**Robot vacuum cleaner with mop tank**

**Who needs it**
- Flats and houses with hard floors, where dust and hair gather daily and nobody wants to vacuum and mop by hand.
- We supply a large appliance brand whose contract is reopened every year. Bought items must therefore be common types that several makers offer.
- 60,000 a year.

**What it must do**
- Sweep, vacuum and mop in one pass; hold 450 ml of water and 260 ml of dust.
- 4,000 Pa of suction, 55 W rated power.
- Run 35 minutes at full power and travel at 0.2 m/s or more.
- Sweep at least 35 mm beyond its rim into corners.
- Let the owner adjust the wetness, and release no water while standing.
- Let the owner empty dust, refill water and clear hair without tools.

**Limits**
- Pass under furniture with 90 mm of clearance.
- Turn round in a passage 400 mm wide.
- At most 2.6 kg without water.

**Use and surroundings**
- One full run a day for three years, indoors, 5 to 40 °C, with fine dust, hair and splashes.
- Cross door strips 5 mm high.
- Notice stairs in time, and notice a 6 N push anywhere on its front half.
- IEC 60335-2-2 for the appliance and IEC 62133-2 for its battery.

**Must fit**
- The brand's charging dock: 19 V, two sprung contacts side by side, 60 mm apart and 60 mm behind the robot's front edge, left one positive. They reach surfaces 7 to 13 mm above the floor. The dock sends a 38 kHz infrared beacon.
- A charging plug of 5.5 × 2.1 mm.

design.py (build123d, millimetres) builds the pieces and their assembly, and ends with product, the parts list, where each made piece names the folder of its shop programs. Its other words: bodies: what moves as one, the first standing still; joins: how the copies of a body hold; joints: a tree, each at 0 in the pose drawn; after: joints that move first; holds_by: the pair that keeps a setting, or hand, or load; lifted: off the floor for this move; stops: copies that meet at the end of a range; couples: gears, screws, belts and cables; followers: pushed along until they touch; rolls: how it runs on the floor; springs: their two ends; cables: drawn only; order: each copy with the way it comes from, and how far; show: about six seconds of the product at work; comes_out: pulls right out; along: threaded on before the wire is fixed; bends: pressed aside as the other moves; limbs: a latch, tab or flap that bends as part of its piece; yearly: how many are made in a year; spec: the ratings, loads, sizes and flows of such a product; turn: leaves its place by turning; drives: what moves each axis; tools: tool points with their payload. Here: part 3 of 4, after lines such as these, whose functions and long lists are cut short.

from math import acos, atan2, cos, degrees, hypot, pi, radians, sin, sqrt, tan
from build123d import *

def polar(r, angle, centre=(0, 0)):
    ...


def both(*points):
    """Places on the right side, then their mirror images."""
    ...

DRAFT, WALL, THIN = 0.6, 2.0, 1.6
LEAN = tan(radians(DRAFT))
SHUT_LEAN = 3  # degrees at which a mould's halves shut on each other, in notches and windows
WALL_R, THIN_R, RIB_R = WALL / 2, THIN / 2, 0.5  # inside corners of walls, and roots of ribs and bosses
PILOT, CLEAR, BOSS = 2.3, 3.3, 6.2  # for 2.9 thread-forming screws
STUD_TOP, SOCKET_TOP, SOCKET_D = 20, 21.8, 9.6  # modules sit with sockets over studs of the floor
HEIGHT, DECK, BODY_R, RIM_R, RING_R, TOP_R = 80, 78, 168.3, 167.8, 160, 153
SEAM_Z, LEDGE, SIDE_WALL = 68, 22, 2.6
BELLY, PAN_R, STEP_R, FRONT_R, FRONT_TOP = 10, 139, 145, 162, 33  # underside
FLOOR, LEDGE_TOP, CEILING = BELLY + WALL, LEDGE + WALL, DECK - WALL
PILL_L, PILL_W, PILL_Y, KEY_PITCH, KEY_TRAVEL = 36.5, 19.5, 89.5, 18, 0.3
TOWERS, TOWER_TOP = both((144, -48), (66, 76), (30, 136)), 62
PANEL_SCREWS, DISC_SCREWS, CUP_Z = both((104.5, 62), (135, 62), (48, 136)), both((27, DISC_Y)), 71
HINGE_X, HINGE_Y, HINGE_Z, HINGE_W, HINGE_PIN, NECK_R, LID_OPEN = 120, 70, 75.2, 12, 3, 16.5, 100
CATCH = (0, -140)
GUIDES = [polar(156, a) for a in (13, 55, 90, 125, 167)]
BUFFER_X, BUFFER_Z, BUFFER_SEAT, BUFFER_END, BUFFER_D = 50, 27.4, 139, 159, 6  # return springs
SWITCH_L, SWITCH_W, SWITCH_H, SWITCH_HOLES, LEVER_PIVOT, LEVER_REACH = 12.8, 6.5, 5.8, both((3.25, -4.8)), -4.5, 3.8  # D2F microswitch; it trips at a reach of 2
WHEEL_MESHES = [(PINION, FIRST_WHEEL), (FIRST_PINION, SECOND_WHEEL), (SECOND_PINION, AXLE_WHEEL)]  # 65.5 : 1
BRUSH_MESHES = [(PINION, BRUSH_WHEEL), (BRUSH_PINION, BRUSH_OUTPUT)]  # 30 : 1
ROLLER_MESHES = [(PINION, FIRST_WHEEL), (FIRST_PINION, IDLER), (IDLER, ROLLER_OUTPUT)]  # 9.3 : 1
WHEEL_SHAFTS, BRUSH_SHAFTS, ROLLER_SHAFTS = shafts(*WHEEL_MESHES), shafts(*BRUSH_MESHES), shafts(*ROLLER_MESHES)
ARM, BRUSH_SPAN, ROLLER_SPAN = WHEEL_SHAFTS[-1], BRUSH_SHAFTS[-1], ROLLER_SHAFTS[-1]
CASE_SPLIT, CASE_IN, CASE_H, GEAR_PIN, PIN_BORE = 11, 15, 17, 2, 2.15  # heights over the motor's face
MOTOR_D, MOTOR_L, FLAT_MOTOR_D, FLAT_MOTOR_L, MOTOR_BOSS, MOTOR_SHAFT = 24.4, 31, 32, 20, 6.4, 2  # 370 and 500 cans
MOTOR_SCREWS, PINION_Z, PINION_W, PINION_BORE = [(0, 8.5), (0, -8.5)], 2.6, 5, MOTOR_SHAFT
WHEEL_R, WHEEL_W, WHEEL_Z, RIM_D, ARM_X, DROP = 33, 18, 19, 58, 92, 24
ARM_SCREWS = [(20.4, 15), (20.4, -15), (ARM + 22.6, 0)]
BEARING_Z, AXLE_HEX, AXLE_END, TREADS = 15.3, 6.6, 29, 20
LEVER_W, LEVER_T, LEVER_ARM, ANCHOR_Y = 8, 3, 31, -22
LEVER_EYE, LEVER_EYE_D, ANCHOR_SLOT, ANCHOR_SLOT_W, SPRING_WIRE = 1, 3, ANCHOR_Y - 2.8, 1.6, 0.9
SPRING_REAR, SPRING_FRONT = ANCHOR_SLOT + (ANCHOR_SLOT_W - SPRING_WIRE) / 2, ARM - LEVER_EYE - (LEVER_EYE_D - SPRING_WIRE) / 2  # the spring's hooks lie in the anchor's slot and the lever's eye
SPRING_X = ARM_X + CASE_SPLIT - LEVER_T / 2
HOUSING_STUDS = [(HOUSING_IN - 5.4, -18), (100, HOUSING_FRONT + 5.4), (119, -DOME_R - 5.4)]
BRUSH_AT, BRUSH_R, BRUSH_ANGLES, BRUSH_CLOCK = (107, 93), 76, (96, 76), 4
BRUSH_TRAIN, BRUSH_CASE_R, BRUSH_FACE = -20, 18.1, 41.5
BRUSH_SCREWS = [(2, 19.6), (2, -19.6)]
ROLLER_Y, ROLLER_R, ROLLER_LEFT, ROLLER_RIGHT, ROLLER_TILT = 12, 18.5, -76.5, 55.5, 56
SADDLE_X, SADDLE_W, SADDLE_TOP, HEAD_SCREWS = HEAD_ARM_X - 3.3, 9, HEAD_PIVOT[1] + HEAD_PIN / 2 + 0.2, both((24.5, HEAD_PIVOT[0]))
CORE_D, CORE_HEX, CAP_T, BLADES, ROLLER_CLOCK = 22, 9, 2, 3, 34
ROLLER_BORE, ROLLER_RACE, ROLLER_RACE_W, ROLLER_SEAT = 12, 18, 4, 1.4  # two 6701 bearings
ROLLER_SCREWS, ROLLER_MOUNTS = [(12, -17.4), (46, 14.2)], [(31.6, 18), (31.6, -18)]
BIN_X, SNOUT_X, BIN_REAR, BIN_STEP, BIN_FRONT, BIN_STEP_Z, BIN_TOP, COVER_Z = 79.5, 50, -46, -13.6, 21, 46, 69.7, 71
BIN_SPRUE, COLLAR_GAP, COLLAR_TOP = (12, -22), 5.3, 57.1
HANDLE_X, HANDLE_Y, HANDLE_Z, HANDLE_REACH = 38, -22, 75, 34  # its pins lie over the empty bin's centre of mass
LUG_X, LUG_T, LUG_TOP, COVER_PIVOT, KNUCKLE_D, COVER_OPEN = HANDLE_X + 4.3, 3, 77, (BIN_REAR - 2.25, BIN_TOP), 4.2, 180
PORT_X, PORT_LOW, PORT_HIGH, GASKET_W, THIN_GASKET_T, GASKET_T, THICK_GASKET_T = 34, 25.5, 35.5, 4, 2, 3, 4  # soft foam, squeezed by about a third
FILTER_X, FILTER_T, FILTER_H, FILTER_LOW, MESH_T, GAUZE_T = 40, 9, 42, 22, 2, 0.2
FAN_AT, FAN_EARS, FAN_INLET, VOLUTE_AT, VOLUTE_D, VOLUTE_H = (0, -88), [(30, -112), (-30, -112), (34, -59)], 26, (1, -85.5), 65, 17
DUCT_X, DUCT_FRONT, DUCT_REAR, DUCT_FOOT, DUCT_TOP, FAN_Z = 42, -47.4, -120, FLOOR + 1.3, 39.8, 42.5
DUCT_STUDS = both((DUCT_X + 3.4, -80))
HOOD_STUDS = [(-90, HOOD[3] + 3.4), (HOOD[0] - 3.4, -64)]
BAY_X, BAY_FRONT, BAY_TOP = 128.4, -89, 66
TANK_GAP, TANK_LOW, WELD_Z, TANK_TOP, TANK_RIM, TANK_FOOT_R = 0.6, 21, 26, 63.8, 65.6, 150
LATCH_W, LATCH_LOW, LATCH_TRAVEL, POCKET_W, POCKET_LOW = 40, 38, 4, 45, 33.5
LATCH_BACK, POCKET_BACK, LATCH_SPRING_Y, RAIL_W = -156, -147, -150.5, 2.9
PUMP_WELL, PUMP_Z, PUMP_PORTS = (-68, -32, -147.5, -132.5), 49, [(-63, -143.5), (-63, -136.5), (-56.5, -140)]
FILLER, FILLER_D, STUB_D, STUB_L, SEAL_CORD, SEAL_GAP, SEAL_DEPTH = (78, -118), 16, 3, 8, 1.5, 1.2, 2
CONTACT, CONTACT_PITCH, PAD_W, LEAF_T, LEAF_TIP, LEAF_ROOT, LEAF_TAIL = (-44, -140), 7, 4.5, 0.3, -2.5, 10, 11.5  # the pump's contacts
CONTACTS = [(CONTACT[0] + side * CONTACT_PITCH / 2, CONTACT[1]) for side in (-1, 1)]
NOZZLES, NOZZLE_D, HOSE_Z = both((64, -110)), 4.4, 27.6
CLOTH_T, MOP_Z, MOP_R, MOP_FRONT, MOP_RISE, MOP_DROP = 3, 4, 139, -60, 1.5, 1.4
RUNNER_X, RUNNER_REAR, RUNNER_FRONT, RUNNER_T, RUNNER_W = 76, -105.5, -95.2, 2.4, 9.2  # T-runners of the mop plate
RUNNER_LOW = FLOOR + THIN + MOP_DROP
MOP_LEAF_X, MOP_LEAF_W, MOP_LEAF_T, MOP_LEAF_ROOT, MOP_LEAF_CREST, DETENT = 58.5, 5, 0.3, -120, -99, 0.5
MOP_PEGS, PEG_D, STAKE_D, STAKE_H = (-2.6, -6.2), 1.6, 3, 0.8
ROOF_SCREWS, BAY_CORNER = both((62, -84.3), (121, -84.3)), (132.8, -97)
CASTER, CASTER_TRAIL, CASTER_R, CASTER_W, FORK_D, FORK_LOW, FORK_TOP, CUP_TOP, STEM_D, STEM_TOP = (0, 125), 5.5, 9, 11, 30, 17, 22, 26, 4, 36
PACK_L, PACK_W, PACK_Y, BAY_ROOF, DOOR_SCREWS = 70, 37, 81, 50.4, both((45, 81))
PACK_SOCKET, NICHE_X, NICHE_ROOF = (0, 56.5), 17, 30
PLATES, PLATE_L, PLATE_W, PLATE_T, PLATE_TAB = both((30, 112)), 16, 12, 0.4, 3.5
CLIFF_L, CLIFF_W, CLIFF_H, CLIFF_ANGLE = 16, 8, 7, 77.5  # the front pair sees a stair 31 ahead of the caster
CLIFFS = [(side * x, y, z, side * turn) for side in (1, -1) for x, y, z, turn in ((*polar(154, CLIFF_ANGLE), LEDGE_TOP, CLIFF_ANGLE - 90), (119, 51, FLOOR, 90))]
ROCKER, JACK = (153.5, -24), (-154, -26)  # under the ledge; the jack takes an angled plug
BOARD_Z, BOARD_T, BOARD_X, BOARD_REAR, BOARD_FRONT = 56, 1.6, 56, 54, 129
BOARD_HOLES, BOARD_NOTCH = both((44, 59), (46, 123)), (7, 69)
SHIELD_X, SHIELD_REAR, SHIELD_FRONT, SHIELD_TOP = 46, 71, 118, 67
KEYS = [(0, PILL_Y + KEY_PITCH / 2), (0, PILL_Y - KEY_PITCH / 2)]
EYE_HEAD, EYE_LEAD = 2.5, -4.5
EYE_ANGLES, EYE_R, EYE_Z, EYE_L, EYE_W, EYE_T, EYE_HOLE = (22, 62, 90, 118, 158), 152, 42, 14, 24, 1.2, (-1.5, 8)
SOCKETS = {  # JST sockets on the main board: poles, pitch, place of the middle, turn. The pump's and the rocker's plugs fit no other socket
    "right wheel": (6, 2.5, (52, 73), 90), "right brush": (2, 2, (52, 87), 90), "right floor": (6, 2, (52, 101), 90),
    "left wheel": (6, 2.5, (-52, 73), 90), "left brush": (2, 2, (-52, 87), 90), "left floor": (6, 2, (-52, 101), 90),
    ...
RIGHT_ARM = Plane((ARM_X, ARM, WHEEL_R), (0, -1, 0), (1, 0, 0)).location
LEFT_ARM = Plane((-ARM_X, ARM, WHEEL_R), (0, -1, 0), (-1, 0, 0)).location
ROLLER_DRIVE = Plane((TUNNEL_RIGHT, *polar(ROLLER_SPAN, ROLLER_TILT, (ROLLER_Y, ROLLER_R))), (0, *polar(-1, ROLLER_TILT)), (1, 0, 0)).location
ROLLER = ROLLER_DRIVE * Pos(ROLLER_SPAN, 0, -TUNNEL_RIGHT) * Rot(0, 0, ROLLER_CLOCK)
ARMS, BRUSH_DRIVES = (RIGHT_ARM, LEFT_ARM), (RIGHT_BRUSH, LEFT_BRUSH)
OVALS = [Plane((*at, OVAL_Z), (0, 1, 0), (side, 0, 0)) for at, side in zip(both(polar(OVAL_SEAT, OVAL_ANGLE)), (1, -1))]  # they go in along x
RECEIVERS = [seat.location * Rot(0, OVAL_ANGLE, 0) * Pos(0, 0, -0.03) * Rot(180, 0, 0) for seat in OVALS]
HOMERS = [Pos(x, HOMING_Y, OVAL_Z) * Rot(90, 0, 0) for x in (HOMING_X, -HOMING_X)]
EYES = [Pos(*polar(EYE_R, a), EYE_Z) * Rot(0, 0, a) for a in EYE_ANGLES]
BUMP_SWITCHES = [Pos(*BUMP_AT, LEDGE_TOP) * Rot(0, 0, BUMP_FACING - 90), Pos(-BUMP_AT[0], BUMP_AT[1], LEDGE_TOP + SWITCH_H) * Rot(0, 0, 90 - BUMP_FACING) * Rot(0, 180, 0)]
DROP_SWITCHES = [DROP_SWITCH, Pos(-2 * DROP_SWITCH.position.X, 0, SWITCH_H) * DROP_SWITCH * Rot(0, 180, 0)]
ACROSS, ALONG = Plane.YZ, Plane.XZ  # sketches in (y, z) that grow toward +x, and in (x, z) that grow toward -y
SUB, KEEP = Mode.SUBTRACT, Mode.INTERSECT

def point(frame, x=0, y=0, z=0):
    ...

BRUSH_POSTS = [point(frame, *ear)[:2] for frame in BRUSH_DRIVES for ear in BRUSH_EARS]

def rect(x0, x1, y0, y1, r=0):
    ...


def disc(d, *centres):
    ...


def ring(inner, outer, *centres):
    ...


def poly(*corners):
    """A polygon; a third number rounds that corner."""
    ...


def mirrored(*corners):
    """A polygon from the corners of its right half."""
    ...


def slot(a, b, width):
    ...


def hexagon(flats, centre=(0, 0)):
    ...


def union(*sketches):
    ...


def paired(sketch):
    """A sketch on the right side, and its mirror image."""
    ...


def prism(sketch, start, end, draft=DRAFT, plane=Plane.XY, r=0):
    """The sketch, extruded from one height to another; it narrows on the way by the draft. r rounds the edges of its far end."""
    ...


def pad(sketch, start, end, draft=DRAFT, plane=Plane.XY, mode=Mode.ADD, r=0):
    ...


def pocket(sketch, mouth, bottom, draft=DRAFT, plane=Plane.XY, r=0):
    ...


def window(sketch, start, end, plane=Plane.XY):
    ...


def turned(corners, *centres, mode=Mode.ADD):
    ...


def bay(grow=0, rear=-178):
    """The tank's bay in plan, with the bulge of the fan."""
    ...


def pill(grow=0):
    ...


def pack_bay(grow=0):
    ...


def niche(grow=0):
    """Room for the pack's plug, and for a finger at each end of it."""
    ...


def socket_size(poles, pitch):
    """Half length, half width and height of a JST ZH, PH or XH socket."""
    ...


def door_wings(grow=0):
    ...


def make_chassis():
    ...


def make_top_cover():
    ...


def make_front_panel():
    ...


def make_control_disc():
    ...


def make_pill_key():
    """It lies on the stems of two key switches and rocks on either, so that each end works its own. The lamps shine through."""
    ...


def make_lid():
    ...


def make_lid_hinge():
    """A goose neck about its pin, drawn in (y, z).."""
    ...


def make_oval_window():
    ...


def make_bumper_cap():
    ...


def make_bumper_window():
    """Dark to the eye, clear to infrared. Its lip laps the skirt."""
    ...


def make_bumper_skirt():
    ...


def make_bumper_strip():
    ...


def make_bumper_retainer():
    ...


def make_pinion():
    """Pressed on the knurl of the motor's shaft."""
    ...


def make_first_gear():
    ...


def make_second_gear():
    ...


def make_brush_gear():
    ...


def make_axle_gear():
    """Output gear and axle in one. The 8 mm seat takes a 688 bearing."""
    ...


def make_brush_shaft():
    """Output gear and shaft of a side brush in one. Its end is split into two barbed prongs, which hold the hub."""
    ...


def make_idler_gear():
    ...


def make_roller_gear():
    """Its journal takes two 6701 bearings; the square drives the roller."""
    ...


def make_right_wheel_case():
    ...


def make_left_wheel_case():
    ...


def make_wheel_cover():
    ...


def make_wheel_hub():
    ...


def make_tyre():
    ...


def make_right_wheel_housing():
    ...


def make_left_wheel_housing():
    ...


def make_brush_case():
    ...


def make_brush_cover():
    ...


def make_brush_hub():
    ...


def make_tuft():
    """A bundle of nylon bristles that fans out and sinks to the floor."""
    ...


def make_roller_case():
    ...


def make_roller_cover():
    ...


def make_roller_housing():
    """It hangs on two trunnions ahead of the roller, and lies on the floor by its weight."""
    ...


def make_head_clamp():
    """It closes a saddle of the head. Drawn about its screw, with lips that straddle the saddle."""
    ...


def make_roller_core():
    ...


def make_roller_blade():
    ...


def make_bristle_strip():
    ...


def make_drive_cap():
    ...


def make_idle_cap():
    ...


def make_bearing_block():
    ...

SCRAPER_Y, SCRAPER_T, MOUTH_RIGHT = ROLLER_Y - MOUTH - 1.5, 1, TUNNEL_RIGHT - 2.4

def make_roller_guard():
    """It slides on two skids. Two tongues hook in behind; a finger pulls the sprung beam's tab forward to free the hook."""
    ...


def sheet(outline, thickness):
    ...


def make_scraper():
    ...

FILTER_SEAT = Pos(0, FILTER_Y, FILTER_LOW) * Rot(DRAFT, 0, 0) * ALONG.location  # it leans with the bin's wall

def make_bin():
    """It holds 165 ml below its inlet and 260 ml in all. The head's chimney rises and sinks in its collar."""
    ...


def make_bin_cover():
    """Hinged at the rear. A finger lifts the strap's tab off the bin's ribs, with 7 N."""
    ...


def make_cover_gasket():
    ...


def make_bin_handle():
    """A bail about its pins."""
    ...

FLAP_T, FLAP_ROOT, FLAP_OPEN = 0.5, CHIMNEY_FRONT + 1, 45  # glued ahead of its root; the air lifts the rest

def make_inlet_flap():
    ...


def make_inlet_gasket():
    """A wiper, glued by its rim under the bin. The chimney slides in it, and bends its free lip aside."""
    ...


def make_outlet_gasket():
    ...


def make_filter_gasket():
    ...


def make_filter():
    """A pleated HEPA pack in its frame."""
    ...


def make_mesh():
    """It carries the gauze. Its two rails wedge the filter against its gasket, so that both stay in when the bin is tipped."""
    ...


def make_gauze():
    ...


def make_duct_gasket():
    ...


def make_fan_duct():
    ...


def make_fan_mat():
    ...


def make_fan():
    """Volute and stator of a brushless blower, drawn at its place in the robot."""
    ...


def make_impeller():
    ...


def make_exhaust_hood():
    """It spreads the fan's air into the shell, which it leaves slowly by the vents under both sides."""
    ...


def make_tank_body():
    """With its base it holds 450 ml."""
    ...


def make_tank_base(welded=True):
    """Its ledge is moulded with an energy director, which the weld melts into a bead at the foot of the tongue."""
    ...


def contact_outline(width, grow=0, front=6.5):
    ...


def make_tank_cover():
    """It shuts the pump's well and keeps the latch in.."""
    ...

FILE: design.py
def make_tank_latch():
    """A finger cup that is pushed down to free the hook. Drawn in (x, z), growing toward the rear."""
    top, depth = TANK_RIM - 0.1, BODY_R + LATCH_BACK
    face = lambda inset, high, r=1: poly((-LATCH_W / 2 + inset, LATCH_LOW + inset, 6 - inset), (LATCH_W / 2 - inset, LATCH_LOW + inset, 6 - inset), (LATCH_W / 2 - inset, high, r), (inset - LATCH_W / 2, high, r))
    with BuildPart() as latch:
        pad(face(0, top), 0, depth + 1)
        add(Solid.make_cylinder(BODY_R - 0.3, 80, Plane((0, 0, LATCH_BACK), z_dir=(0, 1, 0))), mode=KEEP)
        pad(face(0, top), 0, -WALL, 0)
        # wedge flanges, which run in the rails with 0.3 of play
        half = lambda z: RAIL_W / 2 - (TANK_RIM - z) * LEAN - 0.15
        flange = poly(*((z, -1 + side * half(z)) for z, side in ((LATCH_LOW + 6, 1), (TANK_TOP, 1), (TANK_TOP, -1), (LATCH_LOW + 6, -1))))
        for side in (1, -1):
            pad(flange, side * (LATCH_W / 2 - 1), side * (POCKET_W / 2 + 1.8), 0, ACROSS)
        pocket(face(2.4, top - 6.5, 1.4), depth + 1, 0, 2, r=THIN_R)
        pocket(paired(rect(5.2, LATCH_W / 2 - 2.4, top - 4.9, top - 2.1)) + rect(-3.2, 3.2, top - 4.9, top - 2.1), -WALL, depth - 3.5, 2)  # cores the top bar
        # the spring's chamber and the hook
        back = LATCH_BACK - POCKET_BACK + 0.6
        pad(rect(-8, 8, top - WALL, top) + [rect(x - 0.8, x + 0.8, LATCH_LOW + 6, top - 1) for x in (-4.2, 4.2)], -WALL, back)
        pad(poly((top - 0.5, 0), (SEAM_Z - 0.2, 0), (SEAM_Z - 0.2, -0.8), (top - 0.5, -6)), -7, 7, 0, ACROSS)
    return latch.part


def make_fill_plug():
    with BuildPart() as plug:
        pad(slot((0, 0), (-10, 0), FILLER_D + 5), TANK_TOP, TANK_RIM - 0.2, 0)
        turned([(FILLER_D / 2 - 2, TANK_TOP), (FILLER_D / 2 + 0.25, TANK_TOP), (FILLER_D / 2 + 0.25, TANK_TOP - 3.5), (FILLER_D / 2 - 0.6, TANK_TOP - 5), (FILLER_D / 2 - 1.9, TANK_TOP - 5)])
        window(disc(1), TANK_TOP, TANK_RIM)  # lets air in as the pump draws
    return plug.part


def mop_outline(grow=0):
    return disc(2 * (MOP_R + grow)) & mirrored((44 + grow / 2, MOP_FRONT + grow, 8 + grow), (56 + grow / 2, -84 + grow, 12 - grow), (130, -84 + grow), (130, -175))


MOP_LEAVES = [Pos(x, MOP_LEAF_ROOT, MOP_Z + THIN) for x in (MOP_LEAF_X, -MOP_LEAF_X)]
MOP_STAKES = [point(leaf, 0, y)[:2] for leaf in MOP_LEAVES for y in MOP_PEGS]


def runner_rooms(top):
    """The windows under the runners' heads, carried on up. They taper, so that the steel in them shuts without galling."""
    lean = tan(radians(SHUT_LEAN))
    x, y = RUNNER_W / 2 + (RUNNER_LOW - MOP_Z) * lean, (FLOOR - MOP_Z) * lean
    return prism(paired(rect(RUNNER_X - x, RUNNER_X + x, RUNNER_REAR - y, RUNNER_FRONT + y)), MOP_Z, top, SHUT_LEAN)


def make_mop_plate():
    """It slides on the tank from the front, where the bay's lip then locks it, and floats on two leaves.."""
    top, rim = MOP_Z + THIN, MOP_Z + 2 * THIN
    with BuildPart() as plate:
        pad(mop_outline(5.6), MOP_Z, rim, 0)
        chamfer(plate.faces().sort_by(Axis.Z)[0].edges(), 2.4)  # rides over sills
        pocket(mop_outline(3.2), rim, top)
        pad(disc(NOZZLE_D + 3.4, *NOZZLES), top, top + 1, 0)
        window(disc(NOZZLE_D + 1, *NOZZLES), MOP_Z, rim)
        # the runners, with windows under their heads
        head, web = RUNNER_W / 2, RUNNER_T / 2
        tee = mirrored((web - 0.15, MOP_Z), (web, RUNNER_LOW), (head + 1, RUNNER_LOW), (head + 1, RUNNER_LOW + THIN))
        for room in runner_rooms(RUNNER_LOW + THIN):
            add(room, mode=SUB)
            add(prism(Pos(room.center().X, 0) * tee, 1 - RUNNER_REAR, -1 - RUNNER_FRONT, 0, ALONG)[0] & room)
        # pegs, staked over the leaves
        pad(disc(PEG_D, *MOP_STAKES), top, top + MOP_LEAF_T, 0)
        pad(disc(STAKE_D, *MOP_STAKES), top + MOP_LEAF_T, top + MOP_LEAF_T + STAKE_H, 0)
    return plate.part

LEAF_END, LEAF_BENDS, LEAF_RISE, LEAF_FALL, LEAF_DROP = -8.2, (1.2, 2), 17.5, 35, 3  # radii of root and crest, slopes, and the length after the crest
LEAF_ARM = (MOP_LEAF_CREST - MOP_LEAF_ROOT + 0.35) / cos(radians(LEAF_RISE))
LEAF_FREE = 7  # degrees that it is bent further than it sits


def make_mop_leaf():
    """It presses the cloth down with 1.6 N.."""
    t, (root, crest) = MOP_LEAF_T, LEAF_BENDS
    knee = polar(LEAF_ARM, LEAF_RISE)
    end = polar(LEAF_DROP, -LEAF_FALL, knee)
    lower = [(LEAF_END, 0), (0, 0, root + t), (*knee, crest), end]
    upper = [polar(t, 90 - LEAF_FALL, end), (*polar(t / cos(radians(LEAF_RISE + LEAF_FALL) / 2), 90 + (LEAF_RISE - LEAF_FALL) / 2, knee), crest + t), (-t * tan(radians(LEAF_RISE / 2)), t, root), (LEAF_END, t)]
    with BuildPart() as leaf:
        pad(poly(*lower, *upper), -MOP_LEAF_W / 2, MOP_LEAF_W / 2, 0, ACROSS)
        window(disc(PEG_D + 0.15, *((0, y) for y in MOP_PEGS)), 0, t)
    return leaf.part


def make_mop_cloth():
    return sheet(mop_outline(0.5), CLOTH_T)


def make_bay_roof():
    """Its edge is the narrow band over the tank."""
    with BuildPart() as roof:
        outline = (bay(2.2) & rect(-BAY_X - 0.4, BAY_X + 0.4, -178, 0) & disc(2 * RIM_R)) + disc(8, *ROOF_SCREWS)
        holes = [disc(CLEAR, *ROOF_SCREWS), rect(-9, 9, LATCH_BACK - 0.6, LATCH_BACK + 7.5), Pos(*CONTACT) * contact_outline(2 * CONTACT_PITCH, 0.05, LEAF_TAIL + 1.5)]
        pad(outline - holes, BAY_TOP, SEAM_Z, 0)
        pocket(rect(-10.2, 10.2, LATCH_BACK + 0.6, LATCH_BACK + 8.7), BAY_TOP, BAY_TOP + 1.2, 45)  # leads the hook in
        pad(ring(2 * 150, 2 * 151.2) & rect(-110, 110, -178, 0) - rect(-60, 14, -178, 0), SEAM_Z, SEAM_Z + 3, 0)
    return roof.part


# ---- Caster
def make_caster_fork():
    cheek = CASTER_W / 2 + 0.4
    with BuildPart() as fork:
        turned([(0, FORK_TOP), (FORK_D / 2 - 0.2, FORK_TOP, 2.5), (FORK_D / 2, FORK_LOW), (FORK_D / 2 - 1.4, FORK_LOW), (FORK_D / 2 - 1.6, FORK_TOP - WALL, 1), (0, FORK_TOP - WALL)])
        lobe = poly((-FORK_D / 2, FORK_TOP - 1), (-FORK_D / 2 + 2.6, FORK_LOW), (-CASTER_TRAIL - 3.6, CASTER_R - 3.4, 3), (0.5, 4.4, 3), (FORK_D / 2 - 2.6, FORK_LOW), (FORK_D / 2, FORK_TOP - 1))  # its slope rides over sills
        for side in (1, -1):
            plate = prism(rect(*sorted((side * cheek, side * (cheek + 2.4))), -20, 20) & disc(FORK_D - 1.6), FORK_TOP - 1, 4)[0]
            add(plate & prism(lobe, -12, 12, 0, ACROSS)[0])
        pad(disc(STEM_D + 4.4), FORK_TOP, CUP_TOP)
        window(disc(STEM_D - 0.08), FORK_TOP - WALL, CUP_TOP)
        window(disc(GEAR_PIN, (-CASTER_TRAIL, CASTER_R)), -10, 10, ACROSS)
    return fork.part


def make_caster_roller():
    w = CASTER_W / 2
    half = [(PIN_BORE / 2, w), (2.8, w), (2.9, 1), (CASTER_R - 2.2, 1), (CASTER_R - 2.1, w - 0.2), (CASTER_R - 0.7, w - 0.2, 0.8)]
    with BuildPart() as roller:
        turned([*half, (CASTER_R, 1.2), (CASTER_R, -1.2), *((r, -z, *rest) for r, z, *rest in reversed(half))])
    return roller.part


STEM_LOW, GROOVE_D, GROOVE_W, GROOVE_Z, STEM_END = FORK_TOP - WALL, 3.2, 0.65, STEM_TOP + 0.15, STEM_TOP + 2.4
STEM_PROFILE = [(0, STEM_LOW - 1.3), (3.1, STEM_LOW - 1.3), (3.4, STEM_LOW - 1), (3.4, STEM_LOW), (STEM_D / 2, STEM_LOW), (STEM_D / 2, STEM_END - 0.4), (STEM_D / 2 - 0.4, STEM_END), (0, STEM_END)]


def make_caster_stem():
    with BuildPart() as stem:
        turned(STEM_PROFILE)
        window(ring(GROOVE_D, 6), GROOVE_Z, GROOVE_Z + GROOVE_W)  # for a DIN 6799 clip
    return stem.part


# ---- Electrics
def make_battery_door():
    with BuildPart() as door:
        pad(pack_bay(-0.3) + niche(-0.3) + door_wings(-0.3), BELLY, FLOOR, 2)
        pad(disc(9.4, *DOOR_SCREWS), FLOOR, FLOOR + 2.4, 3)
        window(disc(6.2, *DOOR_SCREWS), BELLY, FLOOR + 0.6)
        window(disc(CLEAR, *DOOR_SCREWS), FLOOR, FLOOR + 2.4)
    return door.part


def make_battery():
    """Four 18650 cells and their protection board in a sleeve."""
    r = PACK_W / 4
    with BuildPart() as pack:
        pad(disc(2 * r - 0.1, *((u, v) for u in (-r, r) for v in (r, 3 * r))) + rect(-r - 7, r + 7, r, 3 * r) + rect(-r, r, 0, PACK_W), -PACK_L / 2, PACK_L / 2, 0, ACROSS)
    return pack.part


def make_battery_pad():
    return sheet(rect(-30, 30, -9, 9, 2), 2)


PLATE_BEND = 2 * PLATE_T


def make_charge_plate():
    """Its legs pass through the floor, are folded down inside, and take the leads."""
    half, high = PLATE_L / 2, WALL + 2 * PLATE_T
    with BuildPart() as plate:
        band = rect(-half, half, 0, high, PLATE_BEND + PLATE_T) - rect(PLATE_T - half, half - PLATE_T, PLATE_T, high - PLATE_T, PLATE_BEND)
        pad(band - rect(PLATE_TAB - half, half - PLATE_TAB, high / 2, high), -PLATE_W / 2, PLATE_W / 2, 0, ACROSS)
    return plate.part


def board_outline():
    x, notch = BOARD_X, BOARD_NOTCH
    return mirrored((notch[0], notch[1], 2), (notch[0], BOARD_REAR, 1), (x, BOARD_REAR, 3), (x, BOARD_FRONT, 3))


def make_main_board():
    return sheet(board_outline() - disc(3.2, *BOARD_HOLES), BOARD_T)


def eye_outline():
    return rect(-EYE_L / 2, EYE_L / 2, -EYE_W / 2, EYE_W / 2, 1.5)


EYE_HOLES = [(EYE_HOLE, 2.4), ((EYE_HOLE[0], -EYE_HOLE[1]), 2.0)]


def make_sensor_board():
    return sheet(eye_outline() - [disc(d, at) for at, d in EYE_HOLES], EYE_T)


def make_board_shield():
    low = BOARD_Z + BOARD_T
    with BuildPart() as shield:
        tabs = union(*(slot(hole, (hole[0] * 0.85, SHIELD_REAR + 6 if hole[1] < SHIELD_REAR else SHIELD_FRONT - 6), 7) for hole in BOARD_HOLES))
        pad(rect(-SHIELD_X, SHIELD_X, SHIELD_REAR, SHIELD_FRONT, 4) + tabs, SHIELD_TOP - 1.2, SHIELD_TOP, 0)
        pad(disc(8.8, *BOARD_HOLES), SHIELD_TOP, low)
        pocket(disc(6.2, *BOARD_HOLES), SHIELD_TOP, low + 1.4)
        window(disc(CLEAR, *BOARD_HOLES), low, low + 1.4)
        window(pill(-2), SHIELD_TOP - 1.2, SHIELD_TOP)
    return shield.part


# ---- Bought parts
def motor_can(d, length):
    with BuildPart() as can:
        turned([(0, 1.5), (MOTOR_BOSS / 2, 1.5), (MOTOR_BOSS / 2, 0), (d / 2, 0, 0.8), (d / 2, -length, 0.4), (0, -length)])
        window(disc(3, *MOTOR_SCREWS), 0, -3.8)
        window(disc(MOTOR_SHAFT + 0.04), 2, -length)
        window(disc(d - 7), -4.5, 3.5 - length)
        pad(union(*(rect(x - 0.2, x + 0.2, -1, 1) for x in (d / 2 - 2.5, 2.5 - d / 2))), -length, -length - 2, 0)
    return can.part


def armature(d, length, tail=0):
    with BuildPart() as rotor:
        pad(disc(MOTOR_SHAFT), -length - tail, PINION_Z + PINION_W + 0.2, 0)
        pad(disc(MOTOR_SHAFT + 0.01), PINION_Z, PINION_Z + PINION_W, 0)
        pad(disc(d - 8), -4.6, 3.6 - length, 0)
        if tail:
            pad(disc(13), -length - tail, 2.2 - length - tail, 0)  # magnet disc of the encoder
    return rotor.part


def make_wheel_motor():
    with BuildPart() as motor:
        add(motor_can(MOTOR_D, MOTOR_L))
        pad(ring(5, MOTOR_D - 0.4), -MOTOR_L - 1.5, -MOTOR_L - 2.7, 0)  # Hall board of the encoder
    return motor.part


def make_tapping_screw(d, length, head, height):
    with BuildPart() as screw:
        turned([(0, -length), (0.1 * d, -length), (d / 2, 0.8 * d - length), (d / 2, 0), (head / 2, 0), (head / 2, 0.55 * height), (head / 3, height), (0, height)])
        window(rect(-head / 4, head / 4, -0.3, 0.3) + rect(-0.3, 0.3, -head / 4, head / 4), height, height / 2)
    return screw.part


def make_motor_screw():
    with BuildPart() as screw:
        turned([(0, -5), (1.15, -5), (1.5, -4.65), (1.5, 0), (2.8, 0), (2.8, 1.1), (1.6, 2.4), (0, 2.4)])
        window(rect(-1.3, 1.3, -0.3, 0.3) + rect(-0.3, 0.3, -1.3, 1.3), 2.4, 1.2)
    return screw.part


def make_pin(d, length):
    with BuildPart() as pin:
        pad(disc(d), 0, length, 0)
        chamfer(pin.edges().filter_by(GeomType.CIRCLE), d / 10)
    return pin.part


def make_knurled_pin(length, knurl):
    """The ridges at its foot bite into the plastic."""
    with BuildPart() as pin:
        add(make_pin(GEAR_PIN, length))
        pad(poly(*(polar(GEAR_PIN / 2 + (0.05 if k % 2 else -0.02), 15 * k) for k in range(24))), 0.3, knurl, 0)
    return pin.part


def make_tube(inner, outer, length):
    return sheet(ring(inner, outer), length)


def make_e_clip():
    return sheet(ring(GROOVE_D, 7) - poly((0, -1.3), (0, 1.3), (4, 1.6), (4, -1.6)), 0.6)


def make_microswitch():
    with BuildPart() as switch:
        pad(rect(-SWITCH_L / 2, SWITCH_L / 2, -SWITCH_W, 0) - disc(2, *SWITCH_HOLES), 0, SWITCH_H, 0)
        pad(union(*(rect(x - 0.45, x + 0.45, -SWITCH_W - 2, -SWITCH_W) for x in (-5, 0, 5))), 2.7, 3.1, 0)
    return switch.part


def make_switch_lever():
    root = LEVER_PIVOT - 1
    return sheet(poly((root, 0), (root + 1, 0), (7, LEVER_REACH - 0.2), (7, LEVER_REACH), (root + 0.95, 0.2), (root, 0.2)), 3.8)


def make_rocker():
    with BuildPart() as rocker:
        pad(rect(-9.5, 9.5, -6.35, 6.35), -11, 0, 0)
        pad(rect(-10.5, 10.5, -7.5, 7.5), 0, 2, 0)
        pad(union(*(rect(x - 0.4, x + 0.4, -2.4, 2.4) for x in (-3.5, 3.5))), -17.1, -11, 0)
        pad(poly((-8.3, 2), (8.3, 2), (8.3, 5.1), (-8.3, 2.2)), -5, 5, 0, ALONG)
    return rocker.part


def make_jack():
    with BuildPart() as jack:
        turned([(0, -13), (3.25, -13), (3.25, -8), (4, -8), (4, 0), (5, 0), (5, 2), (2.85, 2), (2.85, -7), (1, -7), (1, 1), (0, 1)])
    return jack.part


def make_cliff_sensor():
    with BuildPart() as sensor:
        pad(rect(-CLIFF_L / 2, CLIFF_L / 2, -CLIFF_W / 2, CLIFF_W / 2), 0, CLIFF_H, 0)
        pad(disc(4, (-3.5, 0), (3.5, 0)), 0, -1.2, 0)
    return sensor.part


def make_infrared_head():
    with BuildPart() as head:
        pad(rect(-2.5, 2.5, -5, 5, 0.5), 0, 6, 0)
        pad(disc(3, (-2.5, 3.2), (2.5, 3.2)), 2.5, 4.5, 0, ACROSS)
    return head.part


def make_dock_receiver():
    return sheet(rect(-3, 3, -2.8, 2.8), 4.8)


def make_pump():
    """A diaphragm head on a 030 motor; its ports point down through the well's floor."""
    y = (PUMP_WELL[2] + PUMP_WELL[3]) / 2
    with BuildPart() as pump:
        pad(rect(PUMP_WELL[0] + 1, PUMP_WELL[0] + 15, y - 7, y + 7, 2), PUMP_Z, TANK_TOP - 0.2, 0)
        pad(disc(12, (y, PUMP_Z + 7)), PUMP_WELL[0] + 15, PUMP_WELL[1] - 3, 0, ACROSS)
        pad(ring(1.6, STUB_D, *PUMP_PORTS), PUMP_Z, PUMP_Z - STUB_L, 0)
    return pump.part


def make_o_ring():
    with BuildPart() as seal:
        Torus(STUB_D / 2 + SEAL_CORD / 2, SEAL_CORD / 2)
    return seal.part


def make_hose_elbow():
    with BuildPart() as elbow:
        pad(disc(NOZZLE_D + 2), -5.5, 2.2, 0)
        pad(disc(3.2), 0, 7, 0, ALONG)
        window(disc(NOZZLE_D + 0.1), -5.5, 1.2)
        window(disc(2), 0, 7, ALONG)
    return elbow.part


def make_contact_holder():
    room = rect(-1.8, 1.8, -5.3, LEAF_ROOT) + rect(-1.5, 1.5, LEAF_TAIL, LEAF_TAIL + LEAF_T)
    return sheet(contact_outline(CONTACT_PITCH, 0, LEAF_TAIL + 1.5) - room, 1.8)


def make_contact_leaf():
    """The tank's pad lifts its knee by 0.7, with 0.8 N. Its tail stands up through the holder and takes the lead."""
    knee = TANK_RIM - BAY_TOP - 0.7 + LEAF_T
    back = [(LEAF_TAIL + LEAF_T, 0), (LEAF_TIP + 1.4, 0), (LEAF_TIP, knee), (LEAF_TIP - 2.3, 0.4)]
    with BuildPart() as leaf:
        pad(poly(*back, *((y, z - LEAF_T) for y, z in reversed(back))) + rect(LEAF_TAIL, LEAF_TAIL + LEAF_T, 0, 5), -1.5, 1.5, 0, ACROSS)
    return leaf.part


def make_key_switch():
    with BuildPart() as switch:
        pad(rect(-3, 3, -3, 3), 0, 3.5, 0)
        window(disc(3.6), 3.5, 2)
        window(disc(4.6), 2, 1.5 - KEY_TRAVEL)
    return switch.part


def make_key_stem():
    with BuildPart() as stem:
        turned([(0, 0), (2.2, 0), (2.2, 0.5), (1.75, 0.5), (1.75, 5.5), (0, 5.5)])
    return stem.part


def make_socket(poles, pitch):
    x, y, high = socket_size(poles, pitch)
    with BuildPart() as socket:
        pad(rect(-x, x, -y, y), 0, high, 0)
        window(rect(0.5 - x, x - 0.5, 0.5 - y, y - 0.5) + rect(-0.8, 0.8, -y, 0), high, 1.5)
    return socket.part


def make_plug(poles, pitch):
    x, y, high = socket_size(poles, pitch)
    with BuildPart() as plug:
        pad(rect(0.48 - x, x - 0.48, 0.48 - y, y - 0.48) + rect(-0.7, 0.7, -y, 0), 1.5, high, 0)  # with its key
        pad(rect(-x, x, 0.3 - y, y - 0.3), high, high + 1, 0)
    return plug.part


# ---- Springs: wire, outer diameter, active coils, free and fitted length
WHEEL_SPRING = (SPRING_WIRE, 6.6, 54, 60, SPRING_FRONT - SPRING_REAR)  # 11 N, which is 6 N at the wheel
BUFFER_SPRING = (0.5, BUFFER_D, 12, 24, BUFFER_END - BUFFER_SEAT)
LATCH_SPRING = (0.5, 5.5, 16, 37, TANK_RIM - 0.1 - WALL - POCKET_LOW)


def make_spring(wire, outer, coils, free, fitted):
    return make_tube(outer - 2 * wire, outer, fitted)


# ---- Places
FLIP = Rot(180, 0, 0)
BOARD_TOP = BOARD_Z + BOARD_T
DRIVES = [*ARMS, *BRUSH_DRIVES, ROLLER_DRIVE]
AXLES = [arm * Pos(ARM, 0) for arm in ARMS]
HUBS = [Pos(*at) * Rot(0, 0, a) for at, a in zip(both(BRUSH_AT), BRUSH_ANGLES)]
ROLLER_BEARINGS = [ROLLER_DRIVE * Pos(ROLLER_SPAN, 0, ROLLER_SEAT + k * ROLLER_RACE_W) for k in range(2)]
SOCKET_SERIES = {1.5: "ZH", 2: "PH", 2.5: "XH"}
SOCKET_SIZES = [(2, 1.5), (6, 2), (3, 2), (2, 2), (6, 2.5), (5, 2.5), (4, 2.5), (2, 2.5)]
SOCKET_NAMES = {(poles, pitch): f"{SOCKET_SERIES[pitch]}{poles}" for poles, pitch in SOCKET_SIZES}


def down(centres, z):
    return [Pos(*at, z) for at in centres]


def up(centres, z):
    return [Pos(*at, z) * FLIP for at in centres]


def sockets_of(size):
    return [Pos(*at, BOARD_TOP) * Rot(0, 0, turn) for poles, pitch, at, turn in SOCKETS.values() if (poles, pitch) == size]


if __name__ == "__main__":
    screw, small_screw, motor_screw = make_tapping_screw(2.9, 9.5, 5.5, 2.4), make_tapping_screw(2.2, 6.5, 4.2, 1.8), make_motor_screw()
    pinion, first_gear, second_gear, axle_gear = make_pinion(), make_first_gear(), make_second_gear(), make_axle_gear()
    wheel_cover, wheel_hub, tyre, wheel_motor, wheel_rotor = make_wheel_cover(), make_wheel_hub(), make_tyre(), make_wheel_motor(), armature(MOTOR_D, MOTOR_L, 6)
    inner_ring, outer_ring, gear_pin, handle_pin = make_tube(8, 10.6, 5), make_tube(10.7, 16, 5), make_knurled_pin(16, WALL), make_knurled_pin(8, 3.4)
    brush_case, brush_cover, brush_gear, brush_shaft, brush_hub, tuft = make_brush_case(), make_brush_cover(), make_brush_gear(), make_brush_shaft(), make_brush_hub(), make_tuft()
    brush_motor, brush_rotor = motor_can(FLAT_MOTOR_D, FLAT_MOTOR_L), armature(FLAT_MOTOR_D, FLAT_MOTOR_L)
    blade, bristles, hinge, pane, magnet = make_roller_blade(), make_bristle_strip(), make_lid_hinge(), make_oval_window(), sheet(disc(6), 2)
    wheel_spring, buffer_spring, microswitch, lever = make_spring(*WHEEL_SPRING), make_spring(*BUFFER_SPRING), make_microswitch(), make_switch_lever()
    plate, cliff, eye, head, receiver = make_charge_plate(), make_cliff_sensor(), make_sensor_board(), make_infrared_head(), make_dock_receiver()
    key_switch, key_stem, seal, elbow = make_key_switch(), make_key_stem(), make_o_ring(), make_hose_elbow()
    holder, leaf, contact_pad = make_contact_holder(), make_contact_leaf(), sheet(contact_outline(PAD_W), TANK_RIM - TANK_TOP)
    small_inner, small_outer = make_tube(ROLLER_BORE, 13.8, ROLLER_RACE_W), make_tube(13.9, ROLLER_RACE, ROLLER_RACE_W)
    clamp, mop_leaf = make_head_clamp(), make_mop_leaf()
    socket, plug = ({size: make(*size) for size in SOCKET_SIZES} for make in (make_socket, make_plug))
    assembly = Compound(children=[
        Location() * make_chassis(),  # Chassis-1
        Location() * make_top_cover(),  # Top cover-1
        Location() * make_front_panel(),  # Front panel-1
        Location() * make_control_disc(),  # Control disc-1
        Location() * make_pill_key(),  # Pill key-1
        Location() * make_lid(),  # Lid-1
        *[Pos(x, HINGE_Y, HINGE_Z) * ACROSS.location * hinge for x in (HINGE_X, -HINGE_X)],  # Lid hinge
        *[Pos(*CATCH, z) * magnet for z in (73.5, CEILING)],  # Catch magnet
        *[seat.location * pane for seat in OVALS],  # Oval window
        *[place * receiver for place in RECEIVERS + HOMERS],  # Dock receiver
        *[place * screw for place in up(TOWERS, TOWER_TOP - WALL)],  # Cover screw
        *[place * small_screw for place in up(PANEL_SCREWS + DISC_SCREWS, CUP_Z - THIN)],  # Panel screw
        Location() * make_bumper_cap(),  # Bumper cap-1
        Location() * make_bumper_window(),  # Bumper window-1
        Location() * make_bumper_skirt(),  # Bumper skirt-1
        Location() * make_bumper_strip(),  # Bumper strip-1
        Location() * make_bumper_retainer(),  # Bumper retainer-1
        *[place * screw for place in up(GUIDES, LEDGE - 1.8)],  # Retainer screw
        *[Pos(x, BUFFER_SEAT, BUFFER_Z) * Rot(-90, 0, 0) * buffer_spring for x in (BUFFER_X, -BUFFER_X)],  # Bumper spring
        *[place * microswitch for place in BUMP_SWITCHES + DROP_SWITCHES],  # Microswitch
        *[place * Pos(0, 0, 1) * lever for place in BUMP_SWITCHES + DROP_SWITCHES],  # Switch lever
        Location() * make_right_wheel_housing(),  # Right wheel housing-1
        Location() * make_left_wheel_housing(),  # Left wheel housing-1
        *[place * screw for place in down(both(*HOUSING_STUDS), SOCKET_TOP)],  # Housing screw
        RIGHT_ARM * make_right_wheel_case(),  # Right wheel case-1
        LEFT_ARM * make_left_wheel_case(),  # Left wheel case-1
        *[arm * wheel_cover for arm in ARMS],  # Wheel gear cover
        *[arm * Pos(*at, CASE_SPLIT + THIN) * small_screw for arm in ARMS for at in ARM_SCREWS],  # Case screw
        *[ROLLER_DRIVE * Pos(*at, CASE_SPLIT + THIN) * small_screw for at in ROLLER_SCREWS],  # Case screw
        *[drive * Pos(*at, CASE_SPLIT + THIN) * small_screw for drive in BRUSH_DRIVES for at in BRUSH_SCREWS],  # Case screw
        *[arm * wheel_motor for arm in ARMS],  # Wheel motor
        *[arm * wheel_rotor for arm in ARMS],  # Wheel rotor
        *[drive * Pos(*at, WALL) * motor_screw for drive in DRIVES for at in MOTOR_SCREWS],  # Motor screw
        *[drive * Pos(0, 0, PINION_Z) * pinion for drive in DRIVES],  # Pinion
        *[arm * Pos(x, 0) * gear_pin for arm in ARMS for x in WHEEL_SHAFTS[:2]],  # Gear pin
        *[drive * Pos(BRUSH_SHAFTS[0], 0) * gear_pin for drive in BRUSH_DRIVES],  # Gear pin
        *[ROLLER_DRIVE * Pos(x, 0) * gear_pin for x in ROLLER_SHAFTS[:2]],  # Gear pin
        *[drive * Pos(WHEEL_SHAFTS[0], 0) * first_gear for drive in (*ARMS, ROLLER_DRIVE)],  # First gear
        *[arm * Pos(WHEEL_SHAFTS[1], 0) * second_gear for arm in ARMS],  # Second gear
        *[axle * axle_gear for axle in AXLES],  # Axle gear
        *[axle * Pos(0, 0, BEARING_Z) * inner_ring for axle in AXLES],  # Bearing inner ring
        *[axle * Pos(0, 0, BEARING_Z) * outer_ring for axle in AXLES],  # Bearing outer ring
        *[axle * wheel_hub for axle in AXLES],  # Wheel hub
        *[axle * tyre for axle in AXLES],  # Tyre
        *[axle * Pos(0, 0, AXLE_END + WALL) * screw for axle in AXLES],  # Wheel screw
        *[Pos(x, SPRING_REAR, WHEEL_R + LEVER_ARM) * Rot(-90, 0, 0) * wheel_spring for x in (SPRING_X, -SPRING_X)],  # Wheel spring
        *[drive * brush_case for drive in BRUSH_DRIVES],  # Brush gear case
        *[drive * brush_cover for drive in BRUSH_DRIVES],  # Brush gear cover
        *[place * screw for place in down(BRUSH_POSTS, BRUSH_FACE - CASE_SPLIT + THIN)],  # Brush drive screw
        *[drive * brush_motor for drive in BRUSH_DRIVES],  # Brush motor
        *[drive * brush_rotor for drive in BRUSH_DRIVES],  # Brush rotor
        *[drive * Pos(BRUSH_SHAFTS[0], 0) * brush_gear for drive in BRUSH_DRIVES],  # Brush gear
        *[drive * Pos(BRUSH_SPAN, 0) * brush_shaft for drive in BRUSH_DRIVES],  # Brush shaft
        *[hub * brush_hub for hub in HUBS],  # Side brush hub
        *[hub * Rot(0, 0, 120 * k) * tuft for hub in HUBS for k in range(3)],  # Bristle tuft
        Location() * make_roller_housing(),  # Roller housing-1
        *[Pos(*at, SADDLE_TOP) * Rot(0, 0, turn) * clamp for at, turn in zip(HEAD_SCREWS, (0, 180))],  # Head clamp
        *[place * screw for place in down(HEAD_SCREWS, SADDLE_TOP + WALL) + down(DUCT_STUDS + HOOD_STUDS, SOCKET_TOP)],  # Module screw
        ROLLER_DRIVE * make_roller_case(),  # Roller gear case-1
        ROLLER_DRIVE * make_roller_cover(),  # Roller gear cover-1
        *[ROLLER_DRIVE * Pos(*at, WALL) * small_screw for at in ROLLER_MOUNTS],  # Roller drive screw
        ROLLER_DRIVE * motor_can(MOTOR_D, MOTOR_L),  # Roller motor-1
        ROLLER_DRIVE * armature(MOTOR_D, MOTOR_L),  # Roller rotor-1
        ROLLER_DRIVE * Pos(ROLLER_SHAFTS[1], 0) * make_idler_gear(),  # Idler gear-1
        ROLLER_DRIVE * Pos(ROLLER_SPAN, 0) * make_roller_gear(),  # Roller gear-1
        *[place * small_inner for place in ROLLER_BEARINGS],  # Roller bearing inner ring
        *[place * small_outer for place in ROLLER_BEARINGS],  # Roller bearing outer ring
        ROLLER * make_roller_core(),  # Roller core-1
        *[ROLLER * Rot(0, 0, 360 / BLADES * k + 30) * blade for k in range(BLADES)],  # Roller blade
        *[ROLLER * Rot(0, 0, 360 / BLADES * k + 90) * bristles for k in range(BLADES)],  # Bristle strip
        ROLLER * make_drive_cap(),  # Roller drive cap-1
        ROLLER * make_idle_cap(),  # Roller idle cap-1
        ROLLER * Pos(0, 0, ROLLER_LEFT - 5) * make_pin(3, 12),  # Roller pin-1
        Pos(0, ROLLER_Y, ROLLER_R) * ACROSS.location * make_bearing_block(),  # Roller bearing block-1
        Location() * make_roller_guard(),  # Roller guard-1
        Pos(0, SCRAPER_Y + SCRAPER_T, 0) * ALONG.location * make_scraper(),  # Scraper-1
        Location() * make_bin(),  # Dust bin-1
        Location() * make_bin_cover(),  # Bin cover-1
        Pos(0, 0, COVER_Z - THIN_GASKET_T) * make_cover_gasket(),  # Cover gasket-1
        Pos(0, HANDLE_Y, HANDLE_Z) * make_bin_handle(),  # Bin handle-1
        *[Pos(side * (LUG_X + LUG_T + 0.3), HANDLE_Y, HANDLE_Z) * Rot(0, -side * 90, 0) * handle_pin for side in (1, -1)],  # Handle pin
        *[Pos(side * (LUG_X + LUG_T + 0.3), *COVER_PIVOT) * Rot(0, -side * 90, 0) * handle_pin for side in (1, -1)],  # Cover pin
        Pos(0, 0, COLLAR_TOP) * make_inlet_flap(),  # Inlet flap-1
        FILTER_SEAT * Pos(0, 0, -FILTER_T) * make_filter(),  # HEPA filter-1
        FILTER_SEAT * make_filter_gasket(),  # Filter gasket-1
        FILTER_SEAT * Pos(0, 0, -FILTER_T - MESH_T) * make_mesh(),  # Mesh frame-1
        FILTER_SEAT * Pos(0, 0, -FILTER_T - MESH_T - GAUZE_T) * make_gauze(),  # Gauze-1
        Pos(0, 0, BIN_STEP_Z - FLAP_T) * make_inlet_gasket(),  # Inlet gasket-1
        Pos(0, DUCT_FRONT + GASKET_T + DUCT_FOOT * LEAN, 0) * Rot(DRAFT, 0, 0) * ALONG.location * make_outlet_gasket(),  # Outlet gasket-1
        Location() * make_fan_duct(),  # Fan duct-1
        Pos(0, 0, FLOOR) * make_duct_gasket(),  # Duct gasket-1
        Pos(*FAN_AT, DUCT_TOP) * make_fan_mat(),  # Fan mat-1
        Location() * make_fan(),  # Fan-1
        Pos(*FAN_AT) * make_impeller(),  # Fan impeller-1
        *[place * screw for place in down(FAN_EARS, FAN_Z + WALL)],  # Fan screw
        Location() * make_exhaust_hood(),  # Exhaust hood-1
        Location() * make_bay_roof(),  # Tank bay roof-1

        *[place * screw for place in down(ROOF_SCREWS, SEAM_Z)],  # Roof screw
        *[place * holder for place in down(CONTACTS, BAY_TOP)],  # Contact holder
        *[place * leaf for place in down(CONTACTS, BAY_TOP)],  # Contact leaf
        Location() * make_tank_body(),  # Tank body-1
        Location() * make_tank_base(),  # Tank base-1
        Location() * make_tank_cover(),  # Tank cover-1
        Pos(0, LATCH_BACK, 0) * ALONG.location * make_tank_latch(),  # Tank latch-1
        Pos(0, LATCH_SPRING_Y, POCKET_LOW) * make_spring(*LATCH_SPRING),  # Latch spring-1
        Pos(*FILLER) * make_fill_plug(),  # Fill plug-1
        Location() * make_pump(),  # Water pump-1
        *[place * seal for place in down(PUMP_PORTS, PUMP_Z - SEAL_DEPTH + SEAL_CORD / 2)],  # Pump seal
        *[place * Rot(0, 0, turn) * elbow for place, turn in zip(down(NOZZLES, HOSE_Z), (0, -90))],  # Hose elbow
        *[place * contact_pad for place in down(CONTACTS, TANK_TOP)],  # Contact pad
        Location() * make_mop_plate(),  # Mop plate-1
        *[place * mop_leaf for place in MOP_LEAVES],  # Mop spring
        Pos(0, 0, CLOTH_T) * sheet(mop_outline(-3) - disc(12, *NOZZLES), MOP_Z - CLOTH_T),  # Hook tape-1
        Location() * make_mop_cloth(),  # Mop cloth-1
        Pos(*CASTER) * make_caster_fork(),  # Caster fork-1
        Pos(*CASTER) * make_caster_stem(),  # Caster stem-1
        Pos(*CASTER, GROOVE_Z) * make_e_clip(),  # Caster clip-1
        Pos(0, CASTER[1] - CASTER_TRAIL, CASTER_R) * ACROSS.location * make_caster_roller(),  # Caster roller-1
        Pos(-8, CASTER[1] - CASTER_TRAIL, CASTER_R) * ACROSS.location * gear_pin,  # Caster axle-1
        Pos(0, PACK_Y, FLOOR) * make_battery(),  # Battery-1
        Pos(*PACK_SOCKET, NICHE_ROOF) * FLIP * socket[5, 2.5],  # Pack socket-1
        Pos(*PACK_SOCKET, NICHE_ROOF) * FLIP * plug[5, 2.5],  # Pack plug-1
        Pos(0, PACK_Y, FLOOR + PACK_W) * make_battery_pad(),  # Battery pad-1
        Location() * make_battery_door(),  # Battery door-1
        *[place * screw for place in up(DOOR_SCREWS, FLOOR + 0.6)],  # Door screw
        *[place * plate for place in down(PLATES, BELLY - PLATE_T)],  # Charge plate
        Pos(*ROCKER, LEDGE) * Rot(0, 0, 90) * FLIP * make_rocker(),  # Power switch-1
        Pos(*JACK, LEDGE) * FLIP * make_jack(),  # Charge jack-1
        Pos(*JACK, LEDGE_TOP) * sheet(hexagon(13) - disc(8), 4),  # Jack nut-1
        *[Pos(*at) * Rot(0, 0, turn) * cliff for *at, turn in CLIFFS],  # Cliff sensor
        *[place * eye for place in EYES],  # Sensor board
        *[place * Pos(EYE_HEAD, 0, EYE_T) * head for place in EYES],  # Infrared head
        *[place * Pos(*EYE_HOLE, EYE_T) * small_screw for place in EYES],  # Sensor screw
        Pos(0, 0, BOARD_Z) * make_main_board(),  # Main board-1
        *[place * key_switch for place in down(KEYS, BOARD_TOP)],  # Key switch
        *[place * key_stem for place in down(KEYS, BOARD_TOP + 1.5)],  # Key stem
        *[place * socket[2, 1.5] for place in sockets_of((2, 1.5))],  # Socket ZH2
        *[place * socket[6, 2] for place in sockets_of((6, 2))],  # Socket PH6
        *[place * socket[3, 2] for place in sockets_of((3, 2))],  # Socket PH3
        *[place * socket[2, 2] for place in sockets_of((2, 2))],  # Socket PH2
        *[place * socket[6, 2.5] for place in sockets_of((6, 2.5))],  # Socket XH6
        *[place * socket[5, 2.5] for place in sockets_of((5, 2.5))],  # Socket XH5
        *[place * socket[4, 2.5] for place in sockets_of((4, 2.5))],  # Socket XH4
        *[place * socket[2, 2.5] for place in sockets_of((2, 2.5))],  # Socket XH2
        *[place * plug[2, 1.5] for place in sockets_of((2, 1.5))],  # Plug ZH2
        *[place * plug[6, 2] for place in sockets_of((6, 2))],  # Plug PH6
        *[place * plug[3, 2] for place in sockets_of((3, 2))],  # Plug PH3
        *[place * plug[2, 2] for place in sockets_of((2, 2))],  # Plug PH2
        *[place * plug[6, 2.5] for place in sockets_of((6, 2.5))],  # Plug XH6
        *[place * plug[5, 2.5] for place in sockets_of((5, 2.5))],  # Plug XH5
        *[place * plug[4, 2.5] for place in sockets_of((4, 2.5))],  # Plug XH4
        *[place * plug[2, 2.5] for place in sockets_of((2, 2.5))],  # Plug XH2
        Location() * make_board_shield(),  # Board shield-1
        *[place * screw for place in down(BOARD_HOLES, BOARD_TOP + 1.4)],  # Board screw
    ])


# ---- The product
SIDES = ("right", "left")
X, Y, Z = (1, 0, 0), (0, 1, 0), (0, 0, 1)
BELOW = (0, 0, -1)
WHITE, BLACK, GREY, BLUE, IVORY, SMOKE = "#f6f6f6 plastic", "#1c1c1e plastic", "#a9a9ab plastic", "#46608a clear", "#ece8dc plastic", "#2c292d plastic"


def names(piece, *numbers):
    return [f"{piece}-{n}" for n in numbers]


def all_of(piece, count):
    return names(piece, *range(1, count + 1))


def made(material, finish, *pieces, **more):
    return {piece: {"folder": piece.lower().replace(" ", "_"), "material": material, "finish": finish, **more} for piece in pieces}


def bought(what, *pieces, **more):
    return {piece: {"bought": what, **more} for piece in pieces}


def motor(what, can, rotor, grams):
    threads = [{"male": False, "d": 3, "pitch": 0.5, "from": [*at, 0], "to": [*at, -3.8]} for at in MOTOR_SCREWS]
    return bought(what, can, finish="zinc steel", material="steel", grams=0.65 * grams, threads=threads) | bought(what, rotor, finish="copper", material="steel", grams=0.35 * grams)


def axis(frame):
    return point(Location((0, 0, 0), frame.orientation), 0, 0, 1)


def put(copies, way=Z, travel=30):
    return {"put": [copies] if isinstance(copies, str) else copies, "from": way, "travel": travel}


def swung(copy, at, about, angle, *path):
    """It leaves its place by turning, and then by straight moves."""
    return {"put": [copy], "turn": {"at": at, "axis": about, "angle": angle}, "path": path}


def group(name, first, *steps):
    return {"group": name, "steps": [{"put": [first]}, *steps]}


def back(way):
    return tuple(-v for v in way)


def train(frame, on, places, meshes, bodies, gears):
    """Hinges of a gear train, listed from the motor to the output, and its couples, listed from the output to the motor."""
    joints = [{"name": body, "type": "hinge", "on": on, "moves": body, "at": point(frame, x, 0, 8), "axis": axis(frame)} for body, x in zip(bodies, [0, *places])]
    couples = [{"follows": bodies[k], "drive": bodies[k + 1], "ratio": -wheel[0] / pinion[0], "between": gears[k:k + 2]} for k, (pinion, wheel) in enumerate(meshes)]
    return joints, couples[::-1]


TRAINS = [train(ARMS[k], f"{side} arm", WHEEL_SHAFTS, WHEEL_MESHES, [f"{side} {b}" for b in ("wheel rotor", "first gear", "second gear", "wheel")], [f"{p}-{k + 1}" for p in ("Pinion", "First gear", "Second gear", "Axle gear")]) for k, side in enumerate(SIDES)]
TRAINS += [train(BRUSH_DRIVES[k], "chassis", BRUSH_SHAFTS, BRUSH_MESHES, [f"{side} {b}" for b in ("brush rotor", "brush gear", "side brush")], [f"Pinion-{k + 3}", f"Brush gear-{k + 1}", f"Brush shaft-{k + 1}"]) for k, side in enumerate(SIDES)]
TRAINS += [train(ROLLER_DRIVE, "head", ROLLER_SHAFTS, ROLLER_MESHES, ["roller rotor", "roller first gear", "roller idler", "roller"], ["Pinion-5", "First gear-3", "Idler gear-1", "Roller gear-1"])]
SWITCHES = [(f"{side} bump switch", frame, "Bumper skirt-1") for side, frame in zip(SIDES, BUMP_SWITCHES)]
SWITCHES += [(f"{side} drop switch", frame, f"{side.title()} wheel case-1") for side, frame in zip(SIDES, DROP_SWITCHES)]
SOCKET_COPIES = [f"{SOCKET_NAMES[size]}-{k + 1}" for size in SOCKET_SIZES for k in range(len(sockets_of(size)))]
STEMS = ("Wi-Fi switch", "power switch")


def side_bodies(k, side):
    n = k + 1
    return {
        f"{side} arm": [f"{side.title()} wheel case-1", f"Wheel gear cover-{n}", f"Wheel motor-{n}", f"Bearing outer ring-{n}", *names("Motor screw", 2 * n - 1, 2 * n), *names("Gear pin", 2 * n - 1, 2 * n), *names("Case screw", 3 * n - 2, 3 * n - 1, 3 * n)],
        f"{side} wheel": [f"{p}-{n}" for p in ("Axle gear", "Bearing inner ring", "Wheel hub", "Tyre", "Wheel screw")],
        f"{side} second gear": [f"Second gear-{n}"],
        f"{side} first gear": [f"First gear-{n}"],
        f"{side} wheel rotor": [f"Wheel rotor-{n}", f"Pinion-{n}"],
        f"{side} side brush": [f"Brush shaft-{n}", f"Side brush hub-{n}", *names("Bristle tuft", 3 * n - 2, 3 * n - 1, 3 * n)],
        f"{side} brush gear": [f"Brush gear-{n}"],
        f"{side} brush rotor": [f"Brush rotor-{n}", f"Pinion-{n + 2}"],
    }


def side_joins(k, side):
    n = k + 1
    return [
        *([pin, f"{side.title()} wheel case-1", "press"] for pin in names("Gear pin", 2 * n - 1, 2 * n)),
        [f"Pinion-{n}", f"Wheel rotor-{n}", "press"], [f"Pinion-{n + 2}", f"Brush rotor-{n}", "press"],
        [f"Bearing outer ring-{n}", f"Wheel gear cover-{n}", "press"], [f"Bearing inner ring-{n}", f"Axle gear-{n}", "press"],
        [f"Tyre-{n}", f"Wheel hub-{n}", "press"], [f"Gear pin-{n + 4}", f"Brush gear case-{n}", "press"],
        *([tuft, f"Side brush hub-{n}", "overmould"] for tuft in names("Bristle tuft", 3 * n - 2, 3 * n - 1, 3 * n)),
        [f"Side brush hub-{n}", f"Brush shaft-{n}", "snap"],
        [f"Microswitch-{n}", "Chassis-1", "glue"], [f"Microswitch-{n + 2}", f"{side.title()} wheel housing-1", "glue"],
        [f"Oval window-{n}", "Chassis-1", "glue"], [f"Dock receiver-{n}", f"Oval window-{n}", "glue"], [f"Dock receiver-{n + 2}", "Chassis-1", "glue"],
        [f"Lid hinge-{n}", "Lid-1", "weld"], [f"Handle pin-{n}", "Bin cover-1", "press"], [f"Cover pin-{n}", "Bin cover-1", "press"],
        [f"Roller bearing outer ring-{n}", "Roller gear case-1", "press"], [f"Roller bearing inner ring-{n}", "Roller gear-1", "press"],
        [f"Mop spring-{n}", "Mop plate-1", "stake"],
        [f"Charge plate-{n}", "Chassis-1", "stake"],
        [f"Key switch-{n}", "Main board-1", "solder"], [f"Hose elbow-{n}", "Tank base-1", "glue"],
        [f"Contact pad-{n}", "Tank cover-1", "glue"], [f"Contact holder-{n}", "Tank bay roof-1", "glue"],
    ]


def motor_steps(n, can, rotor, out):
    """The nth motor goes on its gear case, and gets its pinion."""
    return [put([can, rotor], back(out), 12), put(names("Motor screw", 2 * n - 1, 2 * n), out, 20), put(f"Pinion-{n}", out, 15)]


def wheel_steps(k, side):
    n, out = k + 1, axis(ARMS[k])
    return [
        group(f"{side} gear cover", f"Wheel gear cover-{n}", put([f"Bearing outer ring-{n}", f"Bearing inner ring-{n}"], back(out), 15)),
        group(f"{side} tyre", f"Wheel hub-{n}", put(f"Tyre-{n}", back(out), 22)),
        group(f"{side} arm", f"{side.title()} wheel case-1", put(names("Gear pin", 2 * n - 1, 2 * n), out, 20), *motor_steps(n, f"Wheel motor-{n}", f"Wheel rotor-{n}", out),
              put(f"First gear-{n}", out, 20), put(f"Axle gear-{n}", out, 20), put(f"Second gear-{n}", out, 30), put(f"@{side} gear cover", out, 25),
              put(names("Case screw", 3 * n - 2, 3 * n - 1, 3 * n), out, 20), put(f"@{side} tyre", out, 15), put(f"Wheel screw-{n}", out, 20)),
        put(f"@{side} arm", Z, 80), put(f"{side.title()} wheel housing-1", Z, 70), put(names("Housing screw", 3 * n - 2, 3 * n - 1, 3 * n), Z, 60),
        put([f"Microswitch-{n + 2}", f"Switch lever-{n + 2}"], Z, 20), put(f"Wheel spring-{n}", Z, 20),
    ]


def brush_steps(k, side):
    n = k + 1
    return [
        group(f"{side} brush drive", f"Brush gear case-{n}", put(f"Gear pin-{n + 4}", BELOW, 20), *motor_steps(n + 2, f"Brush motor-{n}", f"Brush rotor-{n}", BELOW),
              put(f"Brush gear-{n}", BELOW, 20), put(f"Brush shaft-{n}", BELOW, 20), put(f"Brush gear cover-{n}", BELOW, 30), put(names("Case screw", 2 * n + 7, 2 * n + 8), BELOW, 20)),
        put(f"@{side} brush drive", Z, 70), put(names("Brush drive screw", 3 * n - 2, 3 * n - 1, 3 * n), Z, 45),
        group(f"{side} side brush", f"Side brush hub-{n}", *(put(f"Bristle tuft-{3 * k + j + 1}", (*polar(1, BRUSH_ANGLES[k] + 120 * j), 0), 12) for j in range(3))),
    ]


RUN = 71.6  # the leads run at this height, under the deck's ribs
